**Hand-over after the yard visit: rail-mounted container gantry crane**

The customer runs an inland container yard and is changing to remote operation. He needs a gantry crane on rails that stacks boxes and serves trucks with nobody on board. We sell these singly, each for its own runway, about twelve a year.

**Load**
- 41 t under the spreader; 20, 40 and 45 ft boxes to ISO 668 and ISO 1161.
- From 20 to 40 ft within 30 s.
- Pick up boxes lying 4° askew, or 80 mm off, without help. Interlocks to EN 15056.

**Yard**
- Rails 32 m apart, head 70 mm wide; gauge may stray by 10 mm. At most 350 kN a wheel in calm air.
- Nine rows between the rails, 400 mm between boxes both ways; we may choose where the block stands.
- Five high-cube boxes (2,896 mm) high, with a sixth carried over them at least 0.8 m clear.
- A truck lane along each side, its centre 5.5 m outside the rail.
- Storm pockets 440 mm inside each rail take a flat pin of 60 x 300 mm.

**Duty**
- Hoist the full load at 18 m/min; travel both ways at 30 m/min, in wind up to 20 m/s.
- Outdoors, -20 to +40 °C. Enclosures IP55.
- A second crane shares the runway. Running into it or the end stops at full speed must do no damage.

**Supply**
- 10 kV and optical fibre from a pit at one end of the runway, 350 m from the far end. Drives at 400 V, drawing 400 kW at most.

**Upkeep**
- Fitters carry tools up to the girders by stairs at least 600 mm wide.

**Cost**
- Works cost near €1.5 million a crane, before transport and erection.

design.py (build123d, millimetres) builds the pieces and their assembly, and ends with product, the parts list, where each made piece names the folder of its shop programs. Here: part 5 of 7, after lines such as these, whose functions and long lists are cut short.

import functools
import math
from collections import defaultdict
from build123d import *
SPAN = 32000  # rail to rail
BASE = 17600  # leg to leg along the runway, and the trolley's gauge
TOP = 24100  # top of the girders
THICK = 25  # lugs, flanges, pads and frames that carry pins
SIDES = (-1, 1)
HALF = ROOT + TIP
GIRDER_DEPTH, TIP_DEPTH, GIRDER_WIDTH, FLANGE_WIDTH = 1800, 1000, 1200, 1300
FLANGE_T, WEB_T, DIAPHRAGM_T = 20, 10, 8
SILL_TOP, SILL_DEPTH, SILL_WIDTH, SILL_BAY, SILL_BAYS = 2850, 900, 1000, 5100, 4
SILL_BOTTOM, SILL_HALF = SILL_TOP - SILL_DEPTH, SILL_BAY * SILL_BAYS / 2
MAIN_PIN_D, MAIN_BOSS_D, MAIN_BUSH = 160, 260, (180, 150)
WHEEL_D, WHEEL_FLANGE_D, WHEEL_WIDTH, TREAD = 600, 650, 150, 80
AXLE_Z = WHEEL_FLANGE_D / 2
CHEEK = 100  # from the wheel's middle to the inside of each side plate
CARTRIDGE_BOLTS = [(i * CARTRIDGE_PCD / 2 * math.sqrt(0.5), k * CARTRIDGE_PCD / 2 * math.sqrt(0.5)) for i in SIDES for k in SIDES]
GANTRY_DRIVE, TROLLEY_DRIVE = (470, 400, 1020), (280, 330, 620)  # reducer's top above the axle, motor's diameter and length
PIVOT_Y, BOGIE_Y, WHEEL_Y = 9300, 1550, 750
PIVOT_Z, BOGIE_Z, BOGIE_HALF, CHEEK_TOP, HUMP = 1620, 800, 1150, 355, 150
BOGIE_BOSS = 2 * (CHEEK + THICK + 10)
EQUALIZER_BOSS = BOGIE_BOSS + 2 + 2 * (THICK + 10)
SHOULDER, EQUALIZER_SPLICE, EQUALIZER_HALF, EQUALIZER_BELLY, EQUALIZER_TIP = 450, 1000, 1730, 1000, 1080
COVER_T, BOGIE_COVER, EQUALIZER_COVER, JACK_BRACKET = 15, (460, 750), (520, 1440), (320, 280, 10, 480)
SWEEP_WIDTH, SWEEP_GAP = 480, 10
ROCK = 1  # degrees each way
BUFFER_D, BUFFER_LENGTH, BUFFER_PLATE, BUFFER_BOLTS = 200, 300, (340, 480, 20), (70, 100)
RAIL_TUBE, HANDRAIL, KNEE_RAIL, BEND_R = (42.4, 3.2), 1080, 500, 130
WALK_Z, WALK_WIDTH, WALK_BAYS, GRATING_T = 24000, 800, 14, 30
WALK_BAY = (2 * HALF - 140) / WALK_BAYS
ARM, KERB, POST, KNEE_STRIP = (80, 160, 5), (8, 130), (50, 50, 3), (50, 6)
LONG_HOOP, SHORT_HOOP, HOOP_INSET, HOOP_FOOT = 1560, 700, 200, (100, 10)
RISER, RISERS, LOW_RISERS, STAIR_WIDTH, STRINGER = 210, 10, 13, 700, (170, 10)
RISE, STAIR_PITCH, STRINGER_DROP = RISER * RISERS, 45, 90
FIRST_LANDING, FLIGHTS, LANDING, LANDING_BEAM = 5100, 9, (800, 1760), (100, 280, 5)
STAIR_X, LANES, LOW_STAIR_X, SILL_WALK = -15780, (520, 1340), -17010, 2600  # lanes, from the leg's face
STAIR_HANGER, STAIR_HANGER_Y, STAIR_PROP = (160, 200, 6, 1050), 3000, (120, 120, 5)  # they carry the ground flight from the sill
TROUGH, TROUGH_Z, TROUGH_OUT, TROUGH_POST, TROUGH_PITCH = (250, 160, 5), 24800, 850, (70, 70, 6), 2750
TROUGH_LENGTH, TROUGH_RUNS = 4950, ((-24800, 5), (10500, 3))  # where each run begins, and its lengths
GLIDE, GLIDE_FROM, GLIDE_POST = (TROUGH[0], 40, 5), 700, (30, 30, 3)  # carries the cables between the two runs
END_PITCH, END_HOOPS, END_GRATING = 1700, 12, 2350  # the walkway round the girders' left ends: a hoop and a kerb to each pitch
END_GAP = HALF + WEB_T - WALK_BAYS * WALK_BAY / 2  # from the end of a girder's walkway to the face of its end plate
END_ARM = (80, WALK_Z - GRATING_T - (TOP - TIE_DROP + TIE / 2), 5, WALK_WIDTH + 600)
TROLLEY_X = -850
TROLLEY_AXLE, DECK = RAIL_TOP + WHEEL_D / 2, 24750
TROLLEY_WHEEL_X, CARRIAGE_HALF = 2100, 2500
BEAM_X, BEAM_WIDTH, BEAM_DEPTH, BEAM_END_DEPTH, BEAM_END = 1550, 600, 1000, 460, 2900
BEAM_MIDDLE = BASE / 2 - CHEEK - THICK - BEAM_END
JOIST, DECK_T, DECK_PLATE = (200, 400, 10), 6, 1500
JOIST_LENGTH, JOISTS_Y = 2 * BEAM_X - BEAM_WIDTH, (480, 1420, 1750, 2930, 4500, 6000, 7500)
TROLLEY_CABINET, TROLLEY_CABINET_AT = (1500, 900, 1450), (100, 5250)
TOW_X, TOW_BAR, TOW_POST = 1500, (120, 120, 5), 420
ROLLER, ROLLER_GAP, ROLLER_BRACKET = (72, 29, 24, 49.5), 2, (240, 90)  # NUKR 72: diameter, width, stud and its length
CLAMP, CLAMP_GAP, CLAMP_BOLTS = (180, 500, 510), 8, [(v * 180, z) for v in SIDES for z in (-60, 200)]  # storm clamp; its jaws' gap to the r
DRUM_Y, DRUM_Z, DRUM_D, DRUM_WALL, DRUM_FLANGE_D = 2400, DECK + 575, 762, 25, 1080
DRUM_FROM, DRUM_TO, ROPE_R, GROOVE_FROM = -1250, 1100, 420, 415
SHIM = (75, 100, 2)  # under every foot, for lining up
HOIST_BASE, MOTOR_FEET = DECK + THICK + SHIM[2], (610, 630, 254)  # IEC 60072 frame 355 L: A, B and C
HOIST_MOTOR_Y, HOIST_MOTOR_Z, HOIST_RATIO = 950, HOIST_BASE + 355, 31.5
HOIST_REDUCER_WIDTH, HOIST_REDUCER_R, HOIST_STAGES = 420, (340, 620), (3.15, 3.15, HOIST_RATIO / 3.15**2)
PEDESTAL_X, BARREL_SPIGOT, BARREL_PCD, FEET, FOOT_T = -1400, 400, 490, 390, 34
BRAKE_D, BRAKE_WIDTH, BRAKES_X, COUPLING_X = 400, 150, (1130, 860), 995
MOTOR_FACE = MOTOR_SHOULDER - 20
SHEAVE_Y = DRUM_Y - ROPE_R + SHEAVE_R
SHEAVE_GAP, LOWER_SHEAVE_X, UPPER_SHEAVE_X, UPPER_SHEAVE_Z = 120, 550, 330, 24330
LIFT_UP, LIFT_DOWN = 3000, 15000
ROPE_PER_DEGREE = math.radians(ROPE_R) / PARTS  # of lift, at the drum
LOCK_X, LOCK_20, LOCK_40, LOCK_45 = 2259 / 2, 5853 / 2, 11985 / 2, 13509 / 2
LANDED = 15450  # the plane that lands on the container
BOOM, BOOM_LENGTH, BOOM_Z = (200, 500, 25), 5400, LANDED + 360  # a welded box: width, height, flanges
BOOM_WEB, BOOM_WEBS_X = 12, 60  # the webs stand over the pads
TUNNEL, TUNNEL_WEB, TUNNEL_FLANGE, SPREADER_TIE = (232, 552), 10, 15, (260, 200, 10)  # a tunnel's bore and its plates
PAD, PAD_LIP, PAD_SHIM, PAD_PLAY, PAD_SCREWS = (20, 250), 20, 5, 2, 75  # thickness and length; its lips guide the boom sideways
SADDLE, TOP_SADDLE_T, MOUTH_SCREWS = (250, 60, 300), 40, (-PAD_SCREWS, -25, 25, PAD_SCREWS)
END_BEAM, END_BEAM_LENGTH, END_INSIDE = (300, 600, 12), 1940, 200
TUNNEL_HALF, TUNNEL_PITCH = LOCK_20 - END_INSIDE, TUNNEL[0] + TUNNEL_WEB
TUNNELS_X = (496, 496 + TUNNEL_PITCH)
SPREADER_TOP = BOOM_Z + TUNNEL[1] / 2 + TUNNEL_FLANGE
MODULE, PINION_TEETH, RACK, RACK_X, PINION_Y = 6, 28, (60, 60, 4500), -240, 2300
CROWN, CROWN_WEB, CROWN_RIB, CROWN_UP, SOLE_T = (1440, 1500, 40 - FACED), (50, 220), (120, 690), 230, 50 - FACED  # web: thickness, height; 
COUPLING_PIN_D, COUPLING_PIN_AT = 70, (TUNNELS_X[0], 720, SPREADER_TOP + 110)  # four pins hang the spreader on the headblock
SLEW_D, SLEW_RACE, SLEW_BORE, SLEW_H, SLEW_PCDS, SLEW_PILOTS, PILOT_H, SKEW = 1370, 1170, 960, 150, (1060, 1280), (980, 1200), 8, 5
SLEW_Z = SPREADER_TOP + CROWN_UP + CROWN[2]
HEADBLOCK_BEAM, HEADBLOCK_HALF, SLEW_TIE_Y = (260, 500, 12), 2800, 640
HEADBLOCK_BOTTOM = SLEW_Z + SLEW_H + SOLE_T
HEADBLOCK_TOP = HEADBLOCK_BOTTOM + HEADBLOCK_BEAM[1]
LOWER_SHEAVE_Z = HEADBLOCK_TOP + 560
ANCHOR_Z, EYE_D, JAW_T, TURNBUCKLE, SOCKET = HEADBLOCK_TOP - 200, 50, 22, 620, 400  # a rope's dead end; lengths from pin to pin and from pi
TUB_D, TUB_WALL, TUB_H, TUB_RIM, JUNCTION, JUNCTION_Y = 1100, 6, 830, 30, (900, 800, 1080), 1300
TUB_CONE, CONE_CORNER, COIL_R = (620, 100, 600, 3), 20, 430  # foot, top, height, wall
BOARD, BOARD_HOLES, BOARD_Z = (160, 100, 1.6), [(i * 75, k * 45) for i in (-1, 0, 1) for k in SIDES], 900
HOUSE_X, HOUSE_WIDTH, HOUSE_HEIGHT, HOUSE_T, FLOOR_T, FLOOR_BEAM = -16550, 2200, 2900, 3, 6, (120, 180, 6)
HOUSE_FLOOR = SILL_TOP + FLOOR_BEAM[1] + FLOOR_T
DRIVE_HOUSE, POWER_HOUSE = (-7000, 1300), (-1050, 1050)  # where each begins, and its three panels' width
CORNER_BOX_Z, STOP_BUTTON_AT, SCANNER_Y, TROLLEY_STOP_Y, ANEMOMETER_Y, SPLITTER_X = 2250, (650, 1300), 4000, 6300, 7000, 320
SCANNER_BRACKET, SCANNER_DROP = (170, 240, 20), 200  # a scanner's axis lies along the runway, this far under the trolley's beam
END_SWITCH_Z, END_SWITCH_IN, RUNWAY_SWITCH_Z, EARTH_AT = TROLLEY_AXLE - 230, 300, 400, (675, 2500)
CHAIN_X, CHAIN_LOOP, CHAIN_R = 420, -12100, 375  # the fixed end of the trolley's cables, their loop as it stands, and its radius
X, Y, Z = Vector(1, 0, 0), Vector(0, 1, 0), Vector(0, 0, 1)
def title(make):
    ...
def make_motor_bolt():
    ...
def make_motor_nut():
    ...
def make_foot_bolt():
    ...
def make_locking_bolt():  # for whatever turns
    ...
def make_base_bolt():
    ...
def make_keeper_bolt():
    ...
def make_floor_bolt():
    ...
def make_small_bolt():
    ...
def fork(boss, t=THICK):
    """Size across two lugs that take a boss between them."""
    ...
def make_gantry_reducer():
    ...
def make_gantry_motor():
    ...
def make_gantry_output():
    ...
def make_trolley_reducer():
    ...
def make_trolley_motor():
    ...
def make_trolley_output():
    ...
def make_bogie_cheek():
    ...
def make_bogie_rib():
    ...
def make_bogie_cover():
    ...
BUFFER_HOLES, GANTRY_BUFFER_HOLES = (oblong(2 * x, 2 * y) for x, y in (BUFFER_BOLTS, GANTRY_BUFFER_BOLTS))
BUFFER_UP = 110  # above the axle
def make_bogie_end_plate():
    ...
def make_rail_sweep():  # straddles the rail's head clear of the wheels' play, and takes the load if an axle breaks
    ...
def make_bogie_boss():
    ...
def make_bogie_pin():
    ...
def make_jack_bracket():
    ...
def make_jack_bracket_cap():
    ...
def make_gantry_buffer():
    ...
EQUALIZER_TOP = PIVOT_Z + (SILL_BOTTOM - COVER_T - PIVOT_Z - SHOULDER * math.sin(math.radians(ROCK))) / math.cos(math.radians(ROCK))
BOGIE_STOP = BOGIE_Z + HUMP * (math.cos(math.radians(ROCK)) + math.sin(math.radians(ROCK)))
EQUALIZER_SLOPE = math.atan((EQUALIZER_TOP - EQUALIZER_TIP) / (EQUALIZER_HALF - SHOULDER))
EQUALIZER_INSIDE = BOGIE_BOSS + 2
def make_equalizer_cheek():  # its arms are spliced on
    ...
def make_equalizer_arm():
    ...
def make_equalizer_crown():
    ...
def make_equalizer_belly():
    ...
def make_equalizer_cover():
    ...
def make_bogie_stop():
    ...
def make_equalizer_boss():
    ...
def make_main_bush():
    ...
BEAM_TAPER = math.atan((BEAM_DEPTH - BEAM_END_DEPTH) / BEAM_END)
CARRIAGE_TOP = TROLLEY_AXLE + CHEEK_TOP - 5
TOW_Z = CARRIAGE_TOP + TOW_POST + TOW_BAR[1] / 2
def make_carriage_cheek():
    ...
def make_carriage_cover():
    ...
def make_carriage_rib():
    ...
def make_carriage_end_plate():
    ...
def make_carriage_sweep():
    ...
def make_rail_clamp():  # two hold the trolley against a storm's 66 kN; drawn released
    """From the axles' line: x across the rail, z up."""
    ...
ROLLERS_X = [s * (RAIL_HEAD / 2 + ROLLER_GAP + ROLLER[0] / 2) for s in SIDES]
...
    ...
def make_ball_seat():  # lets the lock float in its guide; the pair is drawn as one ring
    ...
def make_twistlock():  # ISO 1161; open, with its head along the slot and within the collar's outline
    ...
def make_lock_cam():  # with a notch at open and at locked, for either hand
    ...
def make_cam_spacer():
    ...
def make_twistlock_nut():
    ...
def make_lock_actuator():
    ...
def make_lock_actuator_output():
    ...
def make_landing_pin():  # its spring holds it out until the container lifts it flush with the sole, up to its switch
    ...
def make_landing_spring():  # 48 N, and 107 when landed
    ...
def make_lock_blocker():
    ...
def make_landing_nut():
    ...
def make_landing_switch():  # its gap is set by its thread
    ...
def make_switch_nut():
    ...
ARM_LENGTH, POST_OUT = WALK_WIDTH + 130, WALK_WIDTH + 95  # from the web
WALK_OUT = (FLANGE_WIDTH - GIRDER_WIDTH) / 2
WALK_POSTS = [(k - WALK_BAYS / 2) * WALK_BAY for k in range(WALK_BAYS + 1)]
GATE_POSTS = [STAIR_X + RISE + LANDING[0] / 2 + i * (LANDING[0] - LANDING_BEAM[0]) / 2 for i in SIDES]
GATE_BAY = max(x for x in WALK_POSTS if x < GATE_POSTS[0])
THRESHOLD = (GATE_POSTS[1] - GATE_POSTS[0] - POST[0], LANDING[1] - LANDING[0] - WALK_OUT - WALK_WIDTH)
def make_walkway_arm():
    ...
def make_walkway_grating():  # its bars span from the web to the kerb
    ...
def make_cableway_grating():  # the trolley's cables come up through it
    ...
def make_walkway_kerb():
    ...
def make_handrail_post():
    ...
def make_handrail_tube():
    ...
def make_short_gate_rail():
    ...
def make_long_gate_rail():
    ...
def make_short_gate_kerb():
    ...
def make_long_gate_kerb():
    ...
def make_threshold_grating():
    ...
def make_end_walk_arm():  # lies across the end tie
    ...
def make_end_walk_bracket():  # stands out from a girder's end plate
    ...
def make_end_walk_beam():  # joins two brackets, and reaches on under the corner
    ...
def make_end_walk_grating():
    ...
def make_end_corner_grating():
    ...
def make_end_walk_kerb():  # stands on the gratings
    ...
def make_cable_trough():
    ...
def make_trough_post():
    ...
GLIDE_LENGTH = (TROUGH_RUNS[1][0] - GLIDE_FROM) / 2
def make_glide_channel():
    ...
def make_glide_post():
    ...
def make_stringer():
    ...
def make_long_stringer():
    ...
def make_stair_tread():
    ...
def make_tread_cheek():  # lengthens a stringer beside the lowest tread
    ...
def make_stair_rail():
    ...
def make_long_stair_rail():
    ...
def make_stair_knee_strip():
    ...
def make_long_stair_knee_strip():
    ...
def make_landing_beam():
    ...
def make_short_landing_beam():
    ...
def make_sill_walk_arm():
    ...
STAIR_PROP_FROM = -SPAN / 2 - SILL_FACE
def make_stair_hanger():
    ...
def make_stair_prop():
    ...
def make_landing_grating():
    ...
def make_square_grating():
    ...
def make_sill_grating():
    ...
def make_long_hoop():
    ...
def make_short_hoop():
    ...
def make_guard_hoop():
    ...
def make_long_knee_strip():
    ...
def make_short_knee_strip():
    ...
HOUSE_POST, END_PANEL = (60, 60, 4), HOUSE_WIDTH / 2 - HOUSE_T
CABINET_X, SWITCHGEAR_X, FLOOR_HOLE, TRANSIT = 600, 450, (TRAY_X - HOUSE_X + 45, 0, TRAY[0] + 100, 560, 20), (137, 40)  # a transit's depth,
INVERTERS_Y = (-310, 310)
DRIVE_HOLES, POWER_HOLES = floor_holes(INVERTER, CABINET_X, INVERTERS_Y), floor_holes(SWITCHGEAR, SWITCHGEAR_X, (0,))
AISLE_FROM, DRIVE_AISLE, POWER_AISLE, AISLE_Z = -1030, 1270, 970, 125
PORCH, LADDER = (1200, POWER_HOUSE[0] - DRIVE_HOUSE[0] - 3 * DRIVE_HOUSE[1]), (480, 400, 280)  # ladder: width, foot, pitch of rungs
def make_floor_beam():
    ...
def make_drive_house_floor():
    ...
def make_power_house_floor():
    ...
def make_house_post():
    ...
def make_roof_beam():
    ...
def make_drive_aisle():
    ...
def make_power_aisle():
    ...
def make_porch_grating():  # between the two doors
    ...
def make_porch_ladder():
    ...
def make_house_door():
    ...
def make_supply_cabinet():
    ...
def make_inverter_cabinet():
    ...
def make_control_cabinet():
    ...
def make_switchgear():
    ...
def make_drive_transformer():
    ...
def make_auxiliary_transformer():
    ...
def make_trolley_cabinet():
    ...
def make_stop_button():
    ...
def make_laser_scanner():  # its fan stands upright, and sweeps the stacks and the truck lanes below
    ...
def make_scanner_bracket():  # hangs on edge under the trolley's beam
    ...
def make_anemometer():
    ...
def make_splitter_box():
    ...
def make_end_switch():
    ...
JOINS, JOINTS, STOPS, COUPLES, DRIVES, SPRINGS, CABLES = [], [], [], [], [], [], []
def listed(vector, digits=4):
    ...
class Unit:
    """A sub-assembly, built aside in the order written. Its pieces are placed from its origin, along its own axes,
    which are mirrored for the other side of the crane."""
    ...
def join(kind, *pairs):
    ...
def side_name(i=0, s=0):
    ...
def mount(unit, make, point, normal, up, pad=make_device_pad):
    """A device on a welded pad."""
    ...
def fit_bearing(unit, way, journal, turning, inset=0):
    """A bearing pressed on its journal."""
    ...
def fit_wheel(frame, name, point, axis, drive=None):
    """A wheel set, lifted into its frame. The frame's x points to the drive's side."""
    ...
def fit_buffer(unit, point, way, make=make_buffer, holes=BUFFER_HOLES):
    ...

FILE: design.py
def build_corner(i, s, carrier, wheels):
    """An equalizer on two bogies. Its own x points inboard, its y to the crane's end."""
    name = side_name(i, s)
    corner = Unit(name + " running gear", name + " equalizer", (i * SPAN / 2, s * PIVOT_Y, 0), (-i * X, s * Y, Z))
    bogies = []
    for k, where in ((-1, "inner"), (1, "outer")):
        bogie = corner.inner(where + " bogie", (0, k * BOGIE_Y, AXLE_Z), body=f"{name} {where} bogie")
        bogie.cheek, = bogie.weld(make_bogie_cheek, [(-CHEEK - THICK / 2, 0, 0)], X, x=Y, y=Z)
        bogie.weld(make_bogie_rib, [(0, v * 340, 80) for v in SIDES], X, x=X, y=Z)
        bogie.weld(make_bogie_cheek, [(CHEEK + THICK / 2, 0, 0)], X, x=Y, y=Z)
        bogie.weld(make_bogie_cover, [(0, v * (BOGIE_HALF - BOGIE_COVER[1] / 2 - 5), CHEEK_TOP + COVER_T / 2) for v in SIDES], Z, 400)
        for v in SIDES:
            bogie.weld(make_bogie_end_plate, [(0, v * (BOGIE_HALF + BUFFER_PLATE[2] / 2), BUFFER_UP)], v * Y, x=X, y=Z)
        bogie.weld(make_rail_sweep, [(0, k * (BOGIE_HALF + BUFFER_PLATE[2] / 2), 0)], k * Y, x=X, y=Z)
        boss, = bogie.weld(make_bogie_boss, [(0, 0, BOGIE_Z - AXLE_Z)], X, z=X)
        bogie.weld(make_jack_bracket, [(-CHEEK - THICK, 0, 20)], -X, x=Y, z=-X)
        bogie.weld(make_jack_bracket_cap, [(-CHEEK - THICK - JACK_BRACKET[3] - COVER_T / 2, 0, 20)], -X, x=Y, y=Z)
        bogie.bushed(boss, (0, 0, BOGIE_Z - AXLE_Z), BOGIE_BOSS)
        for v in SIDES:
            wheel = f"{name} wheel {2 + k + (v > 0)}"
            wheels.append([wheel, fit_wheel(bogie, wheel, (0, v * WHEEL_Y, 0), -X, (make_gantry_reducer, make_gantry_motor, make_gantry_output, GANTRY_DRIVE))])
        if k > 0:
            fit_buffer(bogie, (0, BOGIE_HALF + BUFFER_PLATE[2], BUFFER_UP), Y, make_gantry_buffer, GANTRY_BUFFER_HOLES)
        corner.fit(bogie, Z, 500)
        bogies.append(bogie)

    beam, side = corner.inner("equalizer"), (EQUALIZER_INSIDE + THICK) / 2
    cheek, = beam.weld(make_equalizer_cheek, [(-side, 0, 0)], X, x=Y, y=Z)
    for v in SIDES:
        beam.weld(make_equalizer_arm, [(-side, 0, 0)], X, x=v * Y, y=Z)
    beam.weld(make_equalizer_crown, [(0, 0, EQUALIZER_TOP - 20)], X)
    beam.weld(make_equalizer_belly, [(0, 0, EQUALIZER_BELLY + 20)], X)
    stops = [beam.weld(make_bogie_stop, [(0, k * BOGIE_Y + s * v * (HUMP - 25), BOGIE_STOP + COVER_T / 2) for v in SIDES], X) for k in SIDES]
    beam.weld(make_equalizer_cheek, [(side, 0, 0)], X, x=Y, y=Z)
    for v in SIDES:
        beam.weld(make_equalizer_arm, [(side, 0, 0)], X, x=v * Y, y=Z)
    for v in SIDES:
        run, fall = math.cos(EQUALIZER_SLOPE), math.sin(EQUALIZER_SLOPE)
        slope, normal = Vector(0, v * run, -fall), Vector(0, v * fall, run)
        beam.weld(make_equalizer_cover, [Vector(0, v * SHOULDER, EQUALIZER_TOP) + slope * (120 + EQUALIZER_COVER[1] / 2) + normal * (COVER_T / 2)], normal, x=X, y=slope)
    boss, = beam.weld(make_equalizer_boss, [(0, 0, PIVOT_Z)], X, 400, z=X)
    beam.bushed(boss, (0, 0, PIVOT_Z), EQUALIZER_BOSS, make_main_bush, MAIN_BUSH)
    mount(beam, make_stop_button, (-side - THICK / 2, *STOP_BUTTON_AT), -X, Z)
    corner.fit(beam, Z, 1300)
    corner.joint(corner.body, "hinge", corner.body, (0, 0, PIVOT_Z), X, on=carrier, range=[-ROCK, ROCK], holds_by="load")
    for k, bogie, pair in zip(SIDES, bogies, stops):
        corner.pin(make_bogie_pin, (0, k * BOGIE_Y, BOGIE_Z), -X, fork(BOGIE_BOSS))
        corner.joint(bogie.body, "hinge", bogie.body, (0, k * BOGIE_Y, BOGIE_Z), X, range=[-ROCK, ROCK], holds_by="load")
        STOPS.extend({"joint": bogie.body, "at": v * ROCK, "between": [bogie.cheek, stop]} for v, stop in zip(SIDES, pair))
    corner.cheek = cheek
    return corner


def fit_sheave(unit, name, point, way, keeper):
    """A sheave with its bearing, set between its cheeks from the open side and pinned."""
    aside = unit.inner(name, point, body=name)
    sheave, = aside.put(make_sheave, [(0, 0, 0)], X, z=X)
    inner, outer = aside.unit_of(X, 130, (make_sheave_inner_ring, (0, 0, 0), dict(z=X, body=unit.body)), (make_sheave_outer_ring, (0, 0, 0), dict(z=X)))
    join("press", (outer, sheave))
    unit.fit(aside, Z, 800)
    unit.pin(make_sheave_pin, point, way, SHEAVE_GAP + 2 * THICK, keeper)
    unit.joint(name, "hinge", name, point, X)


def fit_hoist(trolley, s):
    """Reducer, brakes, motor, drum and pedestal of one side. Its own y points to that side."""
    name, side = side_name(s=s), trolley.beside(axes=(X, s * Y, Z))
    line, drum_axis = side.beside((0, HOIST_MOTOR_Y, HOIST_MOTOR_Z)), side.beside((0, DRUM_Y, DRUM_Z))
    bodies = [f"{name} hoist rotor", f"{name} second shaft", f"{name} third shaft", f"{name} drum"]
    makes = make_hoist_input_shaft, make_hoist_second_shaft, make_hoist_third_shaft, make_hoist_output_shaft
    rotor, base = line.beside(body=bodies[0]), HOIST_BASE - HOIST_MOTOR_Z

    def shim(points):
        side.put(make_foot_shims, [(x, y, HOIST_BASE - SHIM[2] / 2) for x, y in points], Z)

    shim([(x, HOIST_MOTOR_Y + y) for x, y in (*MOTOR_BOLTS, *BRAKE_BOLTS, *((BEAM_X + x, y) for x, y in HOIST_BOLTS))])
    shim([(x - BEAM_X, DRUM_Y + y) for x, y in PEDESTAL_BOLTS])
    _, *shafts = line.unit_of(Z, 300, (make_hoist_reducer, (BEAM_X, 0, 0), dict(x=Y, y=Z)), *((make, (0, *at), dict(x=Z, z=X, body=body)) for make, at, body in zip(makes, GEAR_AXES, bodies)))
    line.bolt(make_foot_bolt, [(BEAM_X + x, y, base + FOOT_T) for x, y in HOIST_BOLTS], Z)
    for k, (at, body) in enumerate(zip(GEAR_AXES, bodies)):
        line.joint(body, "hinge", body, (BEAM_X, *at), s * X, **({"range": [lift / ROPE_PER_DEGREE for lift in (-LIFT_UP, LIFT_DOWN)]} if k == 3 else {}))
    for k in (2, 1, 0):
        COUPLES.append({"follows": bodies[k], "drive": bodies[k + 1], "ratio": -HOIST_STAGES[k], "between": shafts[k:k + 2], "unit": True})

    rotor.press(make_brake_key, (KEYS_X[1], 0, 0), Z, shafts[0], x=Z, z=X)
    rotor.press(make_brake_wheel, (BRAKES_X[0], 0, 0), -X, shafts[0], x=Z, z=-X, travel=320)
    coupling = rotor.press(make_gear_coupling, (COUPLING_X, 0, 0), -X, shafts[0], x=Z, z=X)
    for x in BRAKES_X:
        line.put(make_shoe_brake, [(x, 0, 0)], -X, 500, x=Y, y=Z)
        line.bolt(make_base_bolt, [(x, v * FEET, base + THICK) for v in SIDES], Z)
    motor = line.inner(name + " hoist motor")
    stator, shaft = motor.unit_of(Z, 100, (make_hoist_motor, (MOTOR_FACE, 0, 0), dict(x=Z, z=-X)), (make_hoist_rotor, (MOTOR_FACE, 0, 0), dict(x=Z, z=-X, body=bodies[0])))
    motor.press(make_brake_key, (KEYS_X[0], 0, 0), Z, shaft, x=Z, z=X, body=bodies[0])
    motor.press(make_brake_wheel, (BRAKES_X[1], 0, 0), X, shaft, x=Z, z=X, body=bodies[0], travel=320)
    line.fit(motor, -X, 320)
    join("press", (coupling, shaft))
    line.bolt(make_motor_bolt, [(x, y, DECK - HOIST_MOTOR_Z) for x, y in MOTOR_BOLTS], -Z)
    line.put(make_motor_nut, [(x, y, base + FOOT_T) for x, y in MOTOR_BOLTS], Z, z=Z)
    DRIVES.append({"joint": bodies[3], "by": [stator, shaft], "rated": 50300, "peak": 74400, "speed": 141, "brake": True})  # 1700 Nm x 31.5 x 0.94, and x 370 / 250 A; the rated load asks 40 kNm of each drum

    drum = drum_axis.inner(name + " drum", body=bodies[3])
    shell, = drum.weld(make_drum_shell, [(DRUM_FROM, 0, 0)], Z, z=X)
    drum.weld(make_drum_inner_disc, [(STUB_FROM - 30, 0, 0)], -X, z=X)
    stub, = drum.weld(make_drum_stub, [(0, 0, 0)], -X, x=Z, z=X)
    sleeves = [drum.weld(make_groove_sleeve, [(u * GROOVE_FROM, 0, 0)], u * X, 900, z=u * X)[0] for u in SIDES]
    drum.weld(make_drum_tail_flange, [(DRUM_FROM - THICK / 2, 0, 0)], -X, 330, z=X)
    drum.weld(make_drum_drive_flange, [(DRUM_TO + THICK / 2, 0, 0)], X, x=Z, z=X)
    drum.put(make_barrel_coupling, [(0, 0, 0)], X, x=Z, z=X)
    drum.bolt(make_locking_bolt, [(DRUM_TO + 2 * THICK, v, u) for u, v in BARREL_BOLTS], X)
    drum_axis.fit(drum, -X, 280)

    end, stand = drum_axis.beside((PEDESTAL_X, 0, 0)), drum_axis.inner(name + " pedestal")
    stand.weld(make_pedestal_base, [(-BEAM_X, 0, -PEDESTAL_H - THICK / 2)], Z)
    stand.weld(make_pedestal_upright, [(PEDESTAL_X - CHEEK - THICK / 2, 0, 0)], Z, x=Y, y=Z)
    stand.weld(make_pedestal_gusset, [(PEDESTAL_X - CHEEK - THICK, v * 230, -PEDESTAL_H) for v in SIDES], Z, x=-X, y=Z)
    drum_axis.fit(stand, -X, 400)
    drum_axis.bolt(make_base_bolt, [(x - BEAM_X, y, -PEDESTAL_H) for x, y in PEDESTAL_BOLTS], Z)
    outwards, turning = dict(x=Z, z=-X), end.beside(body=bodies[3])
    end.put(make_tail_housing, [(0, 0, 0)], -X, 130, **outwards)
    fit_bearing(end, -X, stub, bodies[3])
    turning.put(make_tail_nut, [(0, 0, 0)], -X, 60, **outwards)
    turning.put(make_switch_coupling, [(0, 0, 0)], -X, **outwards)
    end.put(make_tail_cover, [(0, 0, 0)], -X, **outwards)
    end.bolt(make_cover_bolt, [(-COVER_FACE, *bolt) for bolt in CARTRIDGE_BOLTS], -X)
    end.unit_of(-X, 100, (make_limit_switch, (0, 0, 0), outwards), (make_limit_switch_shaft, (0, 0, 0), dict(outwards, body=bodies[3])))
    end.bolt(make_switch_bolt, [(-COVER_END - 10, *bolt) for bolt in SWITCH_BOLTS], -X)
    for u, grooves in zip(SIDES, sleeves):
        rope = drum_axis.place(make_wound_rope, (u * GROOVE_FROM, 0, 0), z=u * X, body=bodies[3])
        trolley.steps.append({"put": [rope], "in_place": "wound"})
        join("linked", (rope, grooves))
    return shell

def build_trolley():
    trolley = Unit("trolley", "trolley", (TROLLEY_X, 0, 0))
    web, middle = (BEAM_WIDTH - WEB_T) / 2, DECK - BEAM_DEPTH / 2
    for i in SIDES:
        beam = trolley.inner(side_name(i) + " beam", (i * BEAM_X, 0, 0))
        ends, halves = [beam.beside((0, s * BEAM_MIDDLE, 0), (X, s * Y, Z)) for s in SIDES], (-BEAM_MIDDLE, 0)
        beam.weld(make_beam_flange, [(0, y, DECK - FLANGE_T / 2) for y in halves], -Z, x=Z, z=Y)
        for end in ends:
            end.weld(make_beam_end_flange, [(0, 0, DECK - FLANGE_T / 2)], -Z, x=Z, z=Y)
        beam.weld(make_beam_diaphragm, [(0, s * y, middle) for s in SIDES for y in (HOIST_MOTOR_Y, DRUM_Y, BEAM_MIDDLE - 200)], -Z, x=X, y=Z)
        webs = []
        for u in SIDES:
            webs += beam.weld(make_beam_web, [(u * web, y, middle) for y in halves], u * X, x=X, z=Y)
            for end in ends:
                end.weld(make_beam_end_web, [(u * web, 0, DECK - FLANGE_T)], u * X, x=Y, y=Z)
        beam.weld(make_beam_flange, [(0, y, DECK - BEAM_DEPTH + FLANGE_T / 2) for y in halves], -Z, x=Z, z=Y)
        rise, run = math.sin(BEAM_TAPER), math.cos(BEAM_TAPER)
        for end in ends:
            end.weld(make_beam_sloping_flange, [(0, 0, DECK - BEAM_DEPTH + FLANGE_T - FLANGE_T / 2 / run)], -Z, but=webs, x=Vector(0, -rise, run), z=Vector(0, run, rise))
        trolley.fit(beam, Z, 1100)
    trolley.weld(make_joist, [(-JOIST_LENGTH / 2, s * y, DECK - JOIST[1] / 2) for s in SIDES for y in JOISTS_Y], Z, 450, y=Z, z=X)

    carriages = [trolley.beside((0, s * BASE / 2, TROLLEY_AXLE), (s * Y, X, Z)) for s in SIDES]  # x outboard, y along the rail
    for s, place in zip(SIDES, carriages):
        carriage = place.inner(side_name(s=s) + " carriage")
        for u in SIDES:
            for v in SIDES:
                carriage.weld(make_carriage_cheek, [(u * (CHEEK + THICK / 2), 0, 0)], X, x=v * Y, y=Z)
            if u < 0:
                carriage.weld(make_carriage_rib, [(0, v * y, 50) for v in SIDES for y in (BEAM_X - web, 1700)], X, x=X, y=Z)
                carriage.weld(make_carriage_cover, [(0, v * CARRIAGE_HALF / 2, CHEEK_TOP - COVER_T / 2 - 5) for v in SIDES], X)
        for v in SIDES:
            carriage.weld(make_carriage_end_plate, [(0, v * (CARRIAGE_HALF + BUFFER_PLATE[2] / 2), BUFFER_UP)], v * Y, x=X, y=Z)
            carriage.weld(make_carriage_sweep, [(0, v * (CARRIAGE_HALF + BUFFER_PLATE[2] / 2), 0)], v * Y, x=X, y=Z)
            if s < 0:  # one rail guides; the other has the play of its wheels for the gauge
                bracket = carriage.beside((0, v * (CARRIAGE_HALF + BUFFER_PLATE[2] + ROLLER_BRACKET[1] / 2), SWEEP_GAP - WHEEL_D / 2))
                bracket.weld(make_roller_bracket, [(0, 0, THICK / 2)], v * Y, x=X, y=v * Y)
                bracket.put(make_guide_roller, [(x, 0, 0) for x in ROLLERS_X], -Z, z=Z)
                bracket.put(make_roller_nut, [(x, 0, THICK) for x in ROLLERS_X], Z, z=Z)
        trolley.fit(carriage, s * Y, 400, welded=True)

    for s in SIDES:
        side = trolley.beside(axes=(X, s * Y, Z))
        for k in SIDES:
            side.weld(make_upper_sheave_cheek, [(i * UPPER_SHEAVE_X + k * (SHEAVE_GAP + THICK) / 2, SHEAVE_Y, UPPER_SHEAVE_Z) for i in SIDES], Z, 600, x=Y, y=Z)
        side.weld(make_rope_guard, [(i * UPPER_SHEAVE_X, SHEAVE_Y, UPPER_SHEAVE_Z) for i in SIDES], -Z, 600, x=-Y, y=Z)
        side.weld(make_motor_bed, [(0, BED_Y, DECK + THICK / 2)], Z)
        side.weld(make_reducer_pad, [(BEAM_X, HOIST_MOTOR_Y, DECK + THICK / 2)], Z)
        side.weld(make_pedestal_pad, [(-BEAM_X, DRUM_Y, DECK + THICK / 2)], Z)
        for k in range(3):
            point = (0, JOISTS_Y[4] + (k - 0.5) * DECK_PLATE, DECK + DECK_T / 2)
            if (s, k) == (1, 1):
                side.nutted(make_cabinet_deck_plate, point, DECK_HOLES)
            else:
                side.weld(make_deck_plate, [point], Z)
    trolley.weld(make_middle_deck_plate, [(0, 0, DECK + DECK_T / 2)], Z)
    trolley.weld(make_guard_hoop, [(-BEAM_X - 250, -DRUM_Y - 880, DECK)], Z, x=Y, y=Z)
    trolley.weld(make_towing_post, [(TOW_X, BASE / 2, CARRIAGE_TOP)], Z, x=X, z=Z)
    trolley.weld(make_towing_arm, [(TOW_X, BASE / 2 - 70, TOW_Z)], Z, x=X, z=Y)
    for s in SIDES:
        mount(trolley, make_laser_scanner, (-BEAM_X, s * SCANNER_Y, DECK - BEAM_DEPTH - SCANNER_DROP), -s * Y, Z, make_scanner_bracket)
    mount(trolley, make_stop_button, (-BEAM_X, TROLLEY_STOP_Y, DECK), Z, X)
    mount(trolley, make_anemometer, (-BEAM_X, ANEMOMETER_Y, DECK), Z, X)
    mount(trolley, make_end_switch, (0, BASE / 2 - CHEEK - THICK, END_SWITCH_Z), -Y, Z)

    trolley.buffers, trolley.wheels = {}, []
    for s, carriage in zip(SIDES, carriages):
        for i in SIDES:
            name, drive = f"trolley {side_name(i, s)} wheel", (make_trolley_reducer, make_trolley_motor, make_trolley_output, TROLLEY_DRIVE)
            trolley.wheels.append((name, s, fit_wheel(carriage, name, (0, i * TROLLEY_WHEEL_X, 0), Y, drive if i > 0 else None)))
            trolley.buffers[i, s] = fit_buffer(carriage, (0, i * (CARRIAGE_HALF + BUFFER_PLATE[2]), BUFFER_UP), i * Y)
        carriage.put(make_rail_clamp, [(0, 0, 0)], -Z, 650, x=X, z=Z)
        carriage.bolt(make_base_bolt, [(CHEEK + THICK, *bolt) for bolt in CLAMP_BOLTS], X)
        for i in SIDES:
            fit_sheave(trolley, f"upper {side_name(i, s)} sheave", (i * UPPER_SHEAVE_X, s * SHEAVE_Y, UPPER_SHEAVE_Z), -i * X, Z)
    trolley.drums = [fit_hoist(trolley, s) for s in SIDES]
    trolley.put(make_cable_grip, [(0, 0, DECK)], Z, z=Z)
    trolley.put(make_cable_grip_nut, [(0, 0, DECK)], -Z, z=-Z)
    trolley.put(make_trolley_cabinet, [(*TROLLEY_CABINET_AT, DECK + DECK_T)], Z)
    trolley.bolt(make_floor_bolt, [(x, y + TROLLEY_CABINET_AT[1], DECK + DECK_T + 8) for x, y in DECK_HOLES], Z)
    return trolley


def build_headblock():
    block = Unit("headblock", "headblock", (TROLLEY_X, 0, 0))
    middle = (HEADBLOCK_BOTTOM + HEADBLOCK_TOP) / 2
    block.weld(make_headblock_sole, [(0, 0, HEADBLOCK_BOTTOM - SOLE_T / 2)], Z, x=X, z=-Z)
    block.weld(make_headblock_beam, [(i * LOWER_SHEAVE_X, -HEADBLOCK_HALF, middle) for i in SIDES], Z, y=Z, z=Y)
    block.weld(make_headblock_tie, [(-HEADBLOCK_INSIDE / 2, s * y, z) for s in SIDES for y, z in ((SLEW_TIE_Y, middle - 50), (2450, middle))], Z, 500, y=Z, z=X)
    block.weld(make_rope_anchor_plate, [(0, s * ANCHOR_Y, ANCHOR_Z) for s in SIDES], Z, 450, x=X, y=Z)
    for s in SIDES:
        block.weld(make_headblock_end_plate, [(0, s * (HEADBLOCK_HALF + WEB_T / 2), middle)], s * Y, x=X, y=Z)
    for k in SIDES:
        block.weld(make_lower_sheave_cheek, [(i * LOWER_SHEAVE_X + k * (SHEAVE_GAP + THICK) / 2, s * SHEAVE_Y, LOWER_SHEAVE_Z) for i in SIDES for s in SIDES], Z, x=Y, y=Z)
    block.weld(make_lower_rope_guard, [(i * LOWER_SHEAVE_X, s * SHEAVE_Y + k * LOWER_GUARD_AT, HEADBLOCK_TOP) for i in SIDES for s in SIDES for k in SIDES], Z, 800, x=X, y=Z)
    deck = HEADBLOCK_TOP + DECK_T
    block.nutted(make_headblock_deck, (0, 0, deck - DECK_T / 2), JUNCTION_BOLTS)
    block.weld(make_tub_cone, [(0, 0, deck + TUB_CONE[2])], Z, z=-Z)
    block.weld(make_cable_tub, [(0, 0, deck)], Z, z=Z)
    block.weld(make_tub_rim, [(0, 0, deck + TUB_H - 2)], Z, z=Z)
    for s in SIDES:
        for i in SIDES:
            fit_sheave(block, f"lower {side_name(i, s)} sheave", (i * LOWER_SHEAVE_X, s * SHEAVE_Y, LOWER_SHEAVE_Z), i * X, -Z)
            anchor = block.beside((i * UPPER_SHEAVE_X, s * ANCHOR_Y, ANCHOR_Z), (i * X, s * Y, Z))
            anchor.put(make_turnbuckle, [(0, 0, 0)], Z, y=Y, z=Z)
            anchor.put(make_load_pin, [(0, 0, 0)], -Y, x=Z, z=-Y)
            anchor.put(make_socket_nut, [(0, JAW_OUTSIDE, 0)], Y, z=Y)
            anchor.put(make_wedge_socket, [(0, 0, TURNBUCKLE)], Z, y=X, z=Z)
            anchor.put(make_socket_pin, [(0, 0, TURNBUCKLE)], -X, z=-X)
            anchor.put(make_socket_nut, [(JAW_OUTSIDE, 0, TURNBUCKLE)], X, 45, z=X)
    box = block.beside((0, JUNCTION_Y, deck))
    box.put(make_junction_box, [(0, 0, 0)], Z)
    block.bolt(make_floor_bolt, [(x, y, deck + 8) for x, y in JUNCTION_BOLTS], Z)
    box.put(make_interlock_board, [(0, 0, BOARD_Z)], Z, 220)
    box.bolt(make_board_screw, [(x, y, BOARD_Z + BOARD[2]) for x, y in BOARD_HOLES], Z)
    box.put(make_junction_lid, [(0, 0, JUNCTION[2] + 2)], Z)
    box.bolt(make_small_bolt, [(x, y, JUNCTION[2] + 4) for x, y in LID_BOLTS], Z)

    drive = block.unit_of(-Z, 250, (make_slew_housing, (0, 0, SLEW_Z), {}), (make_slew_ring, (0, 0, SLEW_Z), dict(body="spreader")))
    block.bolt(make_slew_bolt, [(x, y, SLEW_Z + INNER_RING_FROM) for x, y in SOLE_BOLTS], -Z)
    crown, under, (_, pin_y, pin_z) = block.inner("crown", body="spreader"), SPREADER_TOP + CROWN_UP, COUPLING_PIN_AT
    crown.weld(make_spreader_crown, [(0, 0, under + CROWN[2] / 2)], -Z)
    crown.weld(make_crown_web, [(0, s * pin_y, pin_z) for s in SIDES], -Z, x=X, y=Z)
    crown.weld(make_crown_rib, [(i * CROWN_RIB[1], 0, under - CROWN_RIB[0] / 2) for i in SIDES], -Z, 250, x=Y, y=Z)
    block.fit(crown, -Z, 250)
    block.beside(body="spreader").bolt(make_slew_bolt, [(x, y, under) for x, y in CROWN_BOLTS], -Z)
    block.joint("skew", "hinge", "spreader", (0, 0, SLEW_Z), Z, range=[-SKEW, SKEW])
    DRIVES.append({"joint": "skew", "by": drive, "rated": 30000, "peak": 45000, "speed": 1, "brake": True})
    return block


def fit_corner(end, i, name):
    corner, lock, pin = end.beside((i * LOCK_X, LOCK_40, LANDED), (i * X, Y, Z)), name + " twistlock", name + " landing pin"
    corner.put(make_thrust_washer, [(0, 0, 0)], X, 200, z=Z)
    corner.put(make_ball_seat, [(0, 0, 0)], X, 200, z=Z, body=lock)
    corner.put(make_twistlock_nut, [(0, 0, NUT_SEAT)], X, 200, z=Z, body=lock)
    corner.put(make_lock_cam, [(0, 0, CAM_Z + CAM[1] / 2)], X, 250, x=X, z=Z, body=lock)
    corner.put(make_twistlock, [(0, 0, 0)], -Z, 400, x=X, z=Z, body=lock)
    corner.put(make_cam_spacer, [(0, 0, CAM_Z + CAM[1])], Z, 160, z=Z, body=lock)
    blocker = corner.place(make_lock_blocker, (*LANDING_AT, 0), z=Z, body=pin)
    corner.copies.append(blocker)
    corner.steps.append({"put": [blocker], "path": [listed(LANDING_TRAVEL * Z), listed(corner.way(100 * X))]})
    spring, = corner.put(make_landing_spring, [(*LANDING_AT, SPRING_Z)], -Z, z=Z)
    rod, = corner.put(make_landing_pin, [(*LANDING_AT, 0)], -Z, z=Z, body=pin)
    corner.put(make_landing_nut, [(*LANDING_AT, LANDING_TOP + BLOCKER[1])], Z, 30, z=Z, body=pin)
    SPRINGS.append({"copy": spring, "from": [pin, listed(corner.point((*LANDING_AT, SPRING_Z)))], "to": [end.body, listed(corner.point((*LANDING_AT, SPRING_Z + LANDING_SPRING[2])))]})
    corner.put(make_landing_switch, [(*LANDING_AT, 0)], Z, z=Z)
    corner.put(make_switch_nut, [(*LANDING_AT, SHELF)], Z, z=Z)
    drive = corner.unit_of(Z, 100, (make_lock_actuator, (0, 0, SHELF), dict(x=X, z=Z)), (make_lock_actuator_output, (0, 0, SHELF), dict(x=X, z=Z, body=lock)))
    corner.bolt(make_small_bolt, [(x, y, SHELF + 8) for x, y in ACTUATOR_BOLTS], Z)
    corner.joint(lock, "hinge", lock, (0, 0, 0), Z, range=[0, 90], after={pin: LANDING_TRAVEL})
    corner.joint(pin, "slide", pin, (*LANDING_AT, 0), Z, range=[0, LANDING_TRAVEL], holds_by="load")
    DRIVES.append({"joint": lock, "by": drive, "rated": 60, "peak": 100, "speed": 60, "brake": True})
    STOPS.extend({"joint": pin, "at": at, "between": [copy, end.guides[i]]} for at, copy in ((0, blocker), (LANDING_TRAVEL, rod)))


def build_spreader():
    spreader = Unit("spreader", "spreader", (TROLLEY_X, 0, 0))
    halves = [spreader.beside(axes=(s * X, s * Y, Z)) for s in SIDES]  # one is the other turned half round
    booms_x = (-TUNNELS_X[0], TUNNELS_X[1])
    middle, roof = sum(TUNNELS_X) / 2, (TUNNEL[1] + TUNNEL_FLANGE) / 2
    for half in halves:  # two tunnels a side: an I-beam, closed by its outer webs
        half.tunnel, = half.weld(make_tunnel_web, [(middle, TUNNEL_HALF, BOOM_Z)], Z, y=Z, z=-Y)
        for v in SIDES:
            half.weld(make_tunnel_flange, [(middle, TUNNEL_HALF, BOOM_Z + v * roof)], v * Z, y=Z, z=-Y)
        for u in SIDES:
            half.weld(make_tunnel_web, [(middle + u * TUNNEL_PITCH, TUNNEL_HALF, BOOM_Z)], u * X, y=Z, z=-Y)
    for half in halves:
        half.weld(make_mouth_saddle, [(x, TUNNEL_HALF, 2 * BOOM_Z - SPREADER_TOP - SADDLE[1] / 2) for x in booms_x], -Z, y=Z, z=-Y)
        tails = [lock - END_INSIDE - TAIL_PAD_AT for lock in (LOCK_40, LOCK_45)]
        half.weld(make_top_saddle, [(x, y + PAD[1] / 2, SPREADER_TOP + TOP_SADDLE_T / 2) for x in booms_x for y in tails], Z, y=Z, z=-Y)
    pin_x, pin_y, pin_z = COUPLING_PIN_AT
    spreader.weld(make_spreader_tie, [(-SPREADER_INSIDE / 2, s * y, SPREADER_TIE_Z) for s in SIDES for y in (800, PINION_Y)], Z, 560, y=Z, z=X)
    spreader.weld(make_spreader_tie, [(-SPREADER_INSIDE / 2, s * pin_y, SPREADER_TOP - 20 - SPREADER_TIE[1] / 2) for s in SIDES], Z, 260, y=Z, z=X)
    for k in SIDES:
        spreader.weld(make_spreader_lug, [(i * pin_x, s * pin_y + k * (fork(CROWN_WEB[0]) - THICK) / 2, pin_z) for i in SIDES for s in SIDES], Z, x=X, y=Z)
    for half in halves:
        half.weld(make_telescope_plate, [(DRIVE_PLATE_X, PINION_Y, PINION_Z)], Z, x=Y, y=Z)

    for s, half in zip(SIDES, halves):
        name = side_name(s=s)
        end, face = half.inner(name + " end", body=name + " end"), LOCK_40 - END_INSIDE
        beam, = end.weld(make_end_beam, [(-END_BEAM_LENGTH / 2, face + END_BEAM[0] / 2, BOOM_Z)], Z, y=Z, z=X)
        for v in SIDES:
            end.weld(make_boom_flange, [(x, face, BOOM_Z + v * (BOOM[1] - BOOM[2]) / 2) for x in booms_x], -Y, y=v * Z, z=-Y)
        for u in SIDES:
            end.weld(make_boom_web, [(x + u * BOOM_WEBS_X, face, BOOM_Z) for x in booms_x], u * X, 100, y=Z, z=-Y)
        end.weld(make_boom_tail, [(x, face - BOOM_LENGTH + 20, BOOM_Z) for x in booms_x], -Y, x=X, y=Z)
        bar, _ = end.weld(make_stop_bar, [(x, face - STOP_BAR_AT, BOOM_Z + (BOOM[1] + BOOM_STOP[2]) / 2) for x in booms_x], Z)
        end.weld(make_rack_lug, [(RACK_X + RACK[0] / 2 + 10, face, RACK_BOTTOM + RACK[1] / 2)], -Y, x=-Y, y=Z)
        end.guides = {}
        for i in SIDES:
            corner = end.beside((i * LOCK_X, LOCK_40, LANDED), (i * X, Y, Z))
            corner.weld(make_corner_back, [(CORNER_BACK - 10, CORNER_MIDDLE, CORNER_TOP / 2)], X, x=Y, y=Z)
            corner.weld(make_corner_sole, [(0, 0, THICK / 2)], X)
            corner.weld(make_lock_guide, [(0, 0, 0)], Z, z=Z)
            end.guides[i], = corner.weld(make_landing_guide, [(*LANDING_AT, 0)], Z, z=Z)
            corner.weld(make_corner_rib, [(0, CORNER_RIB_Y, 0)], X, x=X, y=Z)
            corner.weld(make_corner_shelf, [(0, 0, SHELF - 10)], X)
            for v in SIDES:
                corner.weld(make_corner_cheek, [(0, CORNER_MIDDLE + v * (END_BEAM[0] / 2 + 10), 0)], v * Y, x=X, y=Z)
            corner.weld(make_end_horn, [(0, 0, 0)], Y, x=Y, y=Z)
        mount(end, make_splitter_box, (SPLITTER_X, face + END_BEAM[0] / 2, BOOM_Z + END_BEAM[1] / 2), Z, Y)
        tail = face - TAIL_PAD_AT
        for v in SIDES:
            end.put(make_pad_shim, [(x, tail, BOOM_Z + v * (BOOM[1] + PAD_SHIM) / 2) for x in booms_x], v * Z)
            end.put(make_tail_pad, [(x, tail - PAD[1] / 2, BOOM_Z + v * (BOOM[1] / 2 + PAD_SHIM)) for x in booms_x], v * Z, y=v * Z, z=Y)
            end.bolt(make_pad_screw, [(x, y, BOOM_Z + v * (BOOM[1] / 2 + PAD_SHIM + PAD[0] - 2)) for x in booms_x for y in pad_screws(tail)], v * Z)
        rack, = end.put(make_telescope_rack, [(RACK_X, face - RACK_CLEAR, RACK_BOTTOM + RACK[1] / 2)], Z, y=Z, z=-Y)
        end.bolt(make_rack_bolt, [(RACK_X + RACK[0] / 2 + 20, face - RACK_CLEAR - z, RACK_BOTTOM + RACK[1] / 2) for z in RACK_BOLTS], X)
        for i in SIDES:
            fit_corner(end, i, side_name(i * s, s))

        gear, pinion_body = half.beside((DRIVE_PLATE_X + 10, PINION_Y, PINION_Z)), name + " pinion"
        gear.put(make_rack_slipper, [(-20 - SLIPPER[0] / 2, -SLIPPER[2] / 2, -SLIPPER_DROP)], Z, y=Z, z=Y)
        gear.put(make_slipper_bolt, [(-20 - SLIPPER[0], y, z) for y, z in SLIPPER_TAPS], -X, 91, z=-X)
        half.fit(end, Y, BOOM_LENGTH - (LOCK_40 - LOCK_20) + 100)
        block, _ = half.put(make_stop_block, [(x, TUNNEL_HALF - STOP_BLOCK_AT, BOOM_Z + (TUNNEL[1] - BOOM_STOP[2]) / 2) for x in booms_x], Y, STOP_BLOCK_AT + BOOM_STOP[1])
        half.bolt(make_keeper_bolt, [(x + u, TUNNEL_HALF - STOP_BLOCK_AT, SPREADER_TOP) for x in booms_x for u, _ in STOP_BOLTS], Z)
        for v in SIDES:
            half.put(make_pad_shim, [(x, TUNNEL_HALF - MOUTH_PAD_AT, BOOM_Z + v * (TUNNEL[1] - PAD_SHIM) / 2) for x in booms_x], Y)
            half.put(make_mouth_pad, [(x, TUNNEL_HALF - PAD[1], BOOM_Z + v * (TUNNEL[1] / 2 - PAD_SHIM - PAD[0])) for x in booms_x], Y, y=v * Z, z=Y)
            half.put(make_mouth_screw, [(x, TUNNEL_HALF - z, BOOM_Z + v * (SPREADER_TOP - BOOM_Z)) for x in booms_x for z in mouth_screws(MOUTH_PAD_AT)], v * Z, 100, z=v * Z)
        STOPS.append({"joint": name + " telescope", "at": LOCK_45 - LOCK_40, "between": [bar, block]})
        STOPS.append({"joint": name + " telescope", "at": LOCK_20 - LOCK_40, "between": [beam, half.tunnel]})
        case, shaft = gear.unit_of(X, 130, (make_telescope_gearmotor, (0, 0, 0), dict(x=-Y, z=X)), (make_telescope_shaft, (0, 0, 0), dict(x=Z, z=X, body=pinion_body)))
        gear.sink_bolts(make_keeper_bolt, [(15, y, z) for y, z in TELESCOPE_BOLTS], lambda at: 60 * X, lambda at: Y * at.Y, lambda at: 600 * Z)
        pinion = gear.press(make_telescope_pinion, (PINION_AT, 0, 0), -X, shaft, x=Z, z=X, body=pinion_body, travel=80)
        per_degree = math.radians(PITCH_R)
        gear.joint(pinion_body, "hinge", pinion_body, (0, 0, 0), s * X, range=[(lock - LOCK_40) / per_degree for lock in (LOCK_20, LOCK_45)])
        half.joint(name + " telescope", "slide", end.body, (0, face, BOOM_Z), s * Y, range=[LOCK_20 - LOCK_40, LOCK_45 - LOCK_40])
        COUPLES.append({"follows": name + " telescope", "drive": pinion_body, "ratio": per_degree, "between": [rack, pinion]})
        DRIVES.append({"joint": pinion_body, "by": [case, shaft], "rated": 3000, "peak": 4800, "speed": 96, "brake": True})
    return spreader


def fit_hoop(unit, long, point, along, inward):
    hoop, strip, width = (make_long_hoop, make_long_knee_strip, LONG_HOOP) if long else (make_short_hoop, make_short_knee_strip, SHORT_HOOP)
    unit.weld(hoop, [point], Z, 100, x=along, y=Z)
    unit.weld(strip, [Vector(point) + inward * ((RAIL_TUBE[0] + KNEE_STRIP[1]) / 2) - along * (width / 2 + 20) + Z * KNEE_RAIL], inward, x=Z, z=along)


def build_flight(name, origin, run, risers=RISERS):
    """From the edge of its lower landing. Its own x is the way that it climbs."""
    flight, climb, across = Unit(name, "frame", origin, (run, Z.cross(run), Z)), X + Z, Z - X
    stringer, rail, strip = (make_stringer, make_stair_rail, make_stair_knee_strip) if risers == RISERS else (make_long_stringer, make_long_stair_rail, make_long_stair_knee_strip)
    side = (STAIR_WIDTH + STRINGER[1]) / 2
    flight.weld(stringer, [(0, v * side, -STRINGER_DROP) for v in SIDES], Z, x=across, z=climb)
    if risers == LOW_RISERS:  # one more tread, ahead of the stringers
        flight.weld(make_tread_cheek, [(0, v * side, 0) for v in SIDES], -X, x=X, y=Z)
    flight.weld(make_stair_tread, [(k * RISER, 0, k * RISER) for k in range(0 if risers == LOW_RISERS else 1, risers)], Z, 200)
    for v in SIDES:
        flight.weld(rail, [(0, v * (side + (STRINGER[1] + RAIL_TUBE[0]) / 2), 0)], v * Y, x=X, y=Z)
        flight.weld(strip, [(HOOP_INSET - 25, v * (side + (STRINGER[1] - KNEE_STRIP[1]) / 2), HOOP_INSET + KNEE_RAIL - 25)], -v * Y, x=across, z=climb)
    return flight


def build_landing(k):
    """Its own x points away from the flights, its y away from the leg."""
    out = 1 if k % 2 else -1
    landing = Unit(f"landing {k + 1}", "frame", (STAIR_X + RISE * (k % 2), (BASE + GIRDER_WIDTH) / 2, FIRST_LANDING + k * RISE), (out * X, Y, Z))
    (wide, long), beam_z, top = LANDING, -GRATING_T - LANDING_BEAM[1] / 2, k == FLIGHTS
    landing.weld(make_landing_beam, [(x, 0, beam_z) for x in (LANDING_BEAM[0] / 2, wide - LANDING_BEAM[0] / 2)], Z, y=Z, z=Y)
    landing.weld(make_square_grating if top else make_landing_grating, [(wide / 2, long - (wide if top else long) / 2, 0)], Z, x=X, z=Z)
    fit_hoop(landing, False, (wide / 2 - 20, long - 30, 0), X, -Y)
    if out > 0 and not top:
        fit_hoop(landing, False, (wide / 2 - 20, 30, 0), X, Y)
    if top or k == 0:
        fit_hoop(landing, False, (wide - 30, long - 430, 0), Y, -X)
    else:
        fit_hoop(landing, True, (wide - 30, long / 2, 0), Y, -X)
    if k == 0:
        landing.weld(make_short_landing_beam, [(wide, y, beam_z) for y in (LANDING_BEAM[0] / 2, wide - LANDING_BEAM[0] / 2)], X, y=Z, z=X)
        landing.weld(make_square_grating, [(1.5 * wide, wide / 2, 0)], Z, x=X, z=Z)
        fit_hoop(landing, False, (1.5 * wide, wide - 25, 0), X, -Y)
        fit_hoop(landing, False, (2 * wide - 30, wide / 2 - 28, 0), Y, -X)
    return landing


def fit_stairs(crane):
    face, walk = (BASE + GIRDER_WIDTH) / 2, FIRST_LANDING - RISE
    for k in range(FLIGHTS + 1):
        if k:
            run = X if k % 2 else -X
            flight = build_flight(f"flight {k}", (STAIR_X + RISE * (k % 2 == 0), face + LANES[k % 2], FIRST_LANDING + (k - 1) * RISE), run)
            crane.fit(flight, run, 300, welded=True)
        crane.fit(build_landing(k), Y, 300, welded=True)
    gate = crane.beside((0, face, WALK_Z))
    gate.weld(make_handrail_post, [(x, POST_OUT, -GRATING_T) for x in GATE_POSTS], Z, x=X, z=Z)
    gate.weld(make_threshold_grating, [(sum(GATE_POSTS) / 2, WALK_OUT + WALK_WIDTH + THRESHOLD[1] / 2, 0)], Z)
    for x, kerb, rail in ((GATE_BAY, make_short_gate_kerb, make_short_gate_rail), (GATE_POSTS[1], make_long_gate_kerb, make_long_gate_rail)):
        fit_railing(gate, [x], kerb, rail)
    start = face - RISE - SILL_WALK
    arms = [start + SILL_WALK / 2 + k * (SILL_WALK / 2 - 60) for k in (-1, 0, 1)]
    crane.weld(make_sill_walk_arm, [(LOW_STAIR_X - WALK_WIDTH / 2, y, (walk - GRATING_T + SILL_TOP) / 2) for y in arms], Z, y=Z, z=X)
    deck = crane.weld(make_sill_grating, [(LOW_STAIR_X, start + SILL_WALK / 2, walk)], Z)
    fit_hoop(crane, True, (LOW_STAIR_X - 350, start + 850, walk), Y, X)
    fit_hoop(crane, False, (LOW_STAIR_X - 350, start + 2130, walk), Y, X)
    crane.fit(build_flight("sill flight", (LOW_STAIR_X, face - RISE, walk), Y), -X, 900, welded=True, but=deck)
    foot = Vector(LOW_STAIR_X, start - LOW_RISERS * RISER, walk - LOW_RISERS * RISER)
    prop_z = foot.Z - STRINGER_DROP + STAIR_HANGER_Y - foot.Y - (STRINGER[0] + STAIR_PROP[1]) / 2 * math.sqrt(2)
    crane.weld(make_stair_hanger, [(STAIR_PROP_FROM + STAIR_HANGER[0] / 2, STAIR_HANGER_Y, SILL_BOTTOM)], -Z, 100, x=X, z=-Z)
    crane.weld(make_stair_prop, [(STAIR_PROP_FROM, STAIR_HANGER_Y, prop_z)], -X, y=Z - Y, z=-X)
    crane.fit(build_flight("ground flight", foot, Y, LOW_RISERS), -Y, 300, welded=True, but=deck)


def fit_railing(walk, posts, kerb, rail):
    """Kerb, knee rail and handrail from each of these posts to the next."""
    walk.weld(kerb, [(x, WALK_OUT + WALK_WIDTH + KERB[0] / 2, KERB[1] / 2 - GRATING_T) for x in posts], Z, x=Y, z=X)
    for z in (KNEE_RAIL, HANDRAIL):
        walk.weld(rail, [(x + POST[0] / 2, POST_OUT, z) for x in posts], -Y, z=X)

def fit_walkway(girder, s):
    walk, stations = girder.beside((0, GIRDER_WIDTH / 2, WALK_Z - TOP)), WALK_POSTS
    walk.weld(make_walkway_arm, [(x, 0, -GRATING_T - ARM[1] / 2) for x in stations], Y, y=Z, z=Y)
    for x in stations[:-1]:
        walk.weld(make_cableway_grating if s > 0 and x < CHAIN_X < x + WALK_BAY else make_walkway_grating, [(x + WALK_BAY / 2, (WALK_OUT + WALK_WIDTH) / 2, 0)], Y, x=X, z=Z)
    walk.weld(make_handrail_post, [(x, POST_OUT, -GRATING_T) for x in stations], Z, x=X, z=Z)
    fit_railing(walk, [x for x in stations[:-1] if s < 0 or x != GATE_BAY], make_walkway_kerb, make_handrail_tube)
    fit_hoop(walk, False, (stations[-1] - 30, WALK_OUT + WALK_WIDTH / 2, 0), Y, -X)  # the left end leads on to the end walkway
    if s > 0:
        out = TROUGH_OUT - GIRDER_WIDTH / 2
        for start, count in TROUGH_RUNS:
            walk.weld(make_trough_post, [(start + 200 + k * TROUGH_PITCH, out, 0) for k in range(int((count * TROUGH_LENGTH - 200) / TROUGH_PITCH) + 1)], Z, x=X, z=Z)
            walk.weld(make_cable_trough, [(start + k * TROUGH_LENGTH, out, TROUGH_Z - WALK_Z) for k in range(count)], Z, y=Z, z=X)
        walk.weld(make_glide_post, [(GLIDE_FROM + 50 + k * (GLIDE_LENGTH - 50) / 2, out, 0) for k in range(5)], Z, x=X, z=Z)
        walk.weld(make_glide_channel, [(GLIDE_FROM + k * GLIDE_LENGTH, out, TROUGH_Z - WALK_Z) for k in range(2)], Z, y=Z, z=X)


def fit_end_walk(crane):
    """Joins the two girders' walkways round their left ends. Its own x runs along the end tie, its y away from the crane."""
    walk, inside, middle = crane.beside((-HALF - WEB_T, 0, WALK_Z), (Y, -X, Z)), (BASE - GIRDER_WIDTH) / 2, -GRATING_T - ARM[1] / 2
    outside, corner = inside + GIRDER_WIDTH, WALK_OUT + WALK_WIDTH
    walk.weld(make_end_walk_arm, [(k * END_GRATING / 2, WALK_WIDTH - END_ARM[3], -GRATING_T - END_ARM[1] / 2) for k in range(-6, 7)], Z, y=Z, z=Y)
    for s in SIDES:
        walk.weld(make_end_walk_bracket, [(s * x, 0, middle) for x in (inside + ARM[0] / 2, outside - ARM[0] / 2)], Y, y=Z, z=Y)
        walk.weld(make_end_walk_beam, [(s * inside, WALK_WIDTH - ARM[0] / 2, middle)], Y, y=Z, z=s * X)
    walk.weld(make_end_walk_grating, [((k - 3.5) * END_GRATING, WALK_WIDTH / 2, 0) for k in range(8)], Z, x=X, z=Z)
    walk.weld(make_end_corner_grating, [(s * (outside + corner / 2), (WALK_WIDTH - END_GAP) / 2, 0) for s in SIDES], Y, x=X, z=Z)
    for edge, inward, first in ((WALK_WIDTH, -Y, 0), (0, Y, 1)):
        places = range(first, END_HOOPS - first)
        walk.weld(make_end_walk_kerb, [((k - END_HOOPS / 2) * END_PITCH, edge + inward.Y * KERB[0] / 2, 50) for k in places], Z, x=Y, z=X)
        for k in places:
            fit_hoop(walk, True, ((k + 0.5 - END_HOOPS / 2) * END_PITCH, edge + inward.Y * 40, 0), X, inward)
    for s in SIDES:
        fit_hoop(walk, False, (s * (outside + corner - 30), 350, 0), Y, -s * X)


def build_house(name, size, floor, holes, transits, wall, end_wall, door, fill):
    """Its own origin is the middle of its floor. door: the end that has it."""
    start, panel = size
    house = Unit(name, "frame", (HOUSE_X, start + 1.5 * panel, HOUSE_FLOOR))
    bays, half, inset = [k * panel for k in (-1, 0, 1)], 1.5 * panel, HOUSE_T + HOUSE_POST[0] / 2
    house.weld(make_floor_beam, [(-HOUSE_WIDTH / 2, s * y, -FLOOR_T - FLOOR_BEAM[1] / 2) for s in SIDES for y in (panel / 2, half - FLOOR_BEAM[0] / 2)], Z, y=Z, z=X)
    for y, make in zip(bays, transits):
        house.nutted(floor, (0, y, -FLOOR_T / 2), holes)
        house.weld(make, [(0, y, -FLOOR_T)], -Z)
    frames = [s * y for s in SIDES for y in (panel / 2 - 40, half - inset)]
    house.weld(make_house_post, [(i * (HOUSE_WIDTH / 2 - inset), y, 0) for i in SIDES for y in frames], Z, x=X, z=Z)
    fill(house, bays)
    house.weld(make_roof_beam, [(HOUSE_T + HOUSE_POST[0] - HOUSE_WIDTH / 2, y, HOUSE_HEIGHT - HOUSE_POST[1] / 2) for y in frames], Z, y=Z, z=X)
    for i in SIDES:
        house.weld(wall, [(i * (HOUSE_WIDTH - HOUSE_T) / 2, y, 0) for y in bays], i * X, x=Y, y=Z)
        for s in SIDES:
            house.weld(make_house_door if (i, s) == (-1, door) else end_wall, [(i * END_PANEL / 2, s * (half - HOUSE_T / 2), 0)], s * Y, y=Z, z=s * Y)
    return house


def lay_aisle(house, make, width, bays, floor):
    panels = house.put(make, [(AISLE_FROM + width / 2, y, 0) for y in bays], Z)
    join("rests", *((panel, f"{title(floor)}-{k + 1}") for k, panel in enumerate(panels)))


def fit_porch(crane):
    """The landing between the two doors, and its ladder on the outboard side."""
    porch, top = crane.beside((HOUSE_X - HOUSE_WIDTH / 2, POWER_HOUSE[0] - PORCH[1] / 2, 0)), HOUSE_FLOOR - FLOOR_T + GRATING_T
    porch.weld(make_floor_beam, [(0, s * y, SILL_TOP + FLOOR_BEAM[1] / 2) for s in SIDES for y in (LADDER[0] / 2, PORCH[1] / 2 - 150)], -X, HOUSE_WIDTH, y=Z, z=X)
    porch.weld(make_porch_grating, [(PORCH[0] / 2, 0, top)], -X, PORCH[0] + 100, x=X, z=Z)
    porch.weld(make_porch_ladder, [(0, 0, 0)], -X, x=X, z=Z)
    for s in SIDES:
        fit_hoop(porch, False, (30, s * (LADDER[0] + SHORT_HOOP + 20) / 2, top), Y, X)
    fit_hoop(porch, True, (PORCH[0] - 30, 0, top), Y, -X)


def fill_drive_house(house, bays):
    cabinets = make_control_cabinet, *[make_inverter_cabinet] * 4, make_supply_cabinet  # inverters: left and right gantry, near and far hoist
    for make, y in zip(cabinets, (bay + y for bay in bays for y in INVERTERS_Y)):
        house.put(make, [(CABINET_X, y, 0)], Z, y=X, z=Z)
    house.bolt(make_floor_bolt, [(x, y + bay, 8) for bay in bays for x, y in DRIVE_HOLES], Z)
    lay_aisle(house, make_drive_aisle, DRIVE_AISLE, bays, make_drive_house_floor)


def fill_power_house(house, bays):
    for make, y in zip((make_drive_transformer, make_switchgear, make_auxiliary_transformer), bays):
        house.put(make, [(SWITCHGEAR_X, y, 0)], Z, y=X, z=Z)
    house.bolt(make_floor_bolt, [(x, y + bay, 8) for bay in bays for x, y in POWER_HOLES], Z)
    lay_aisle(house, make_power_aisle, POWER_AISLE, bays, make_power_house_floor)
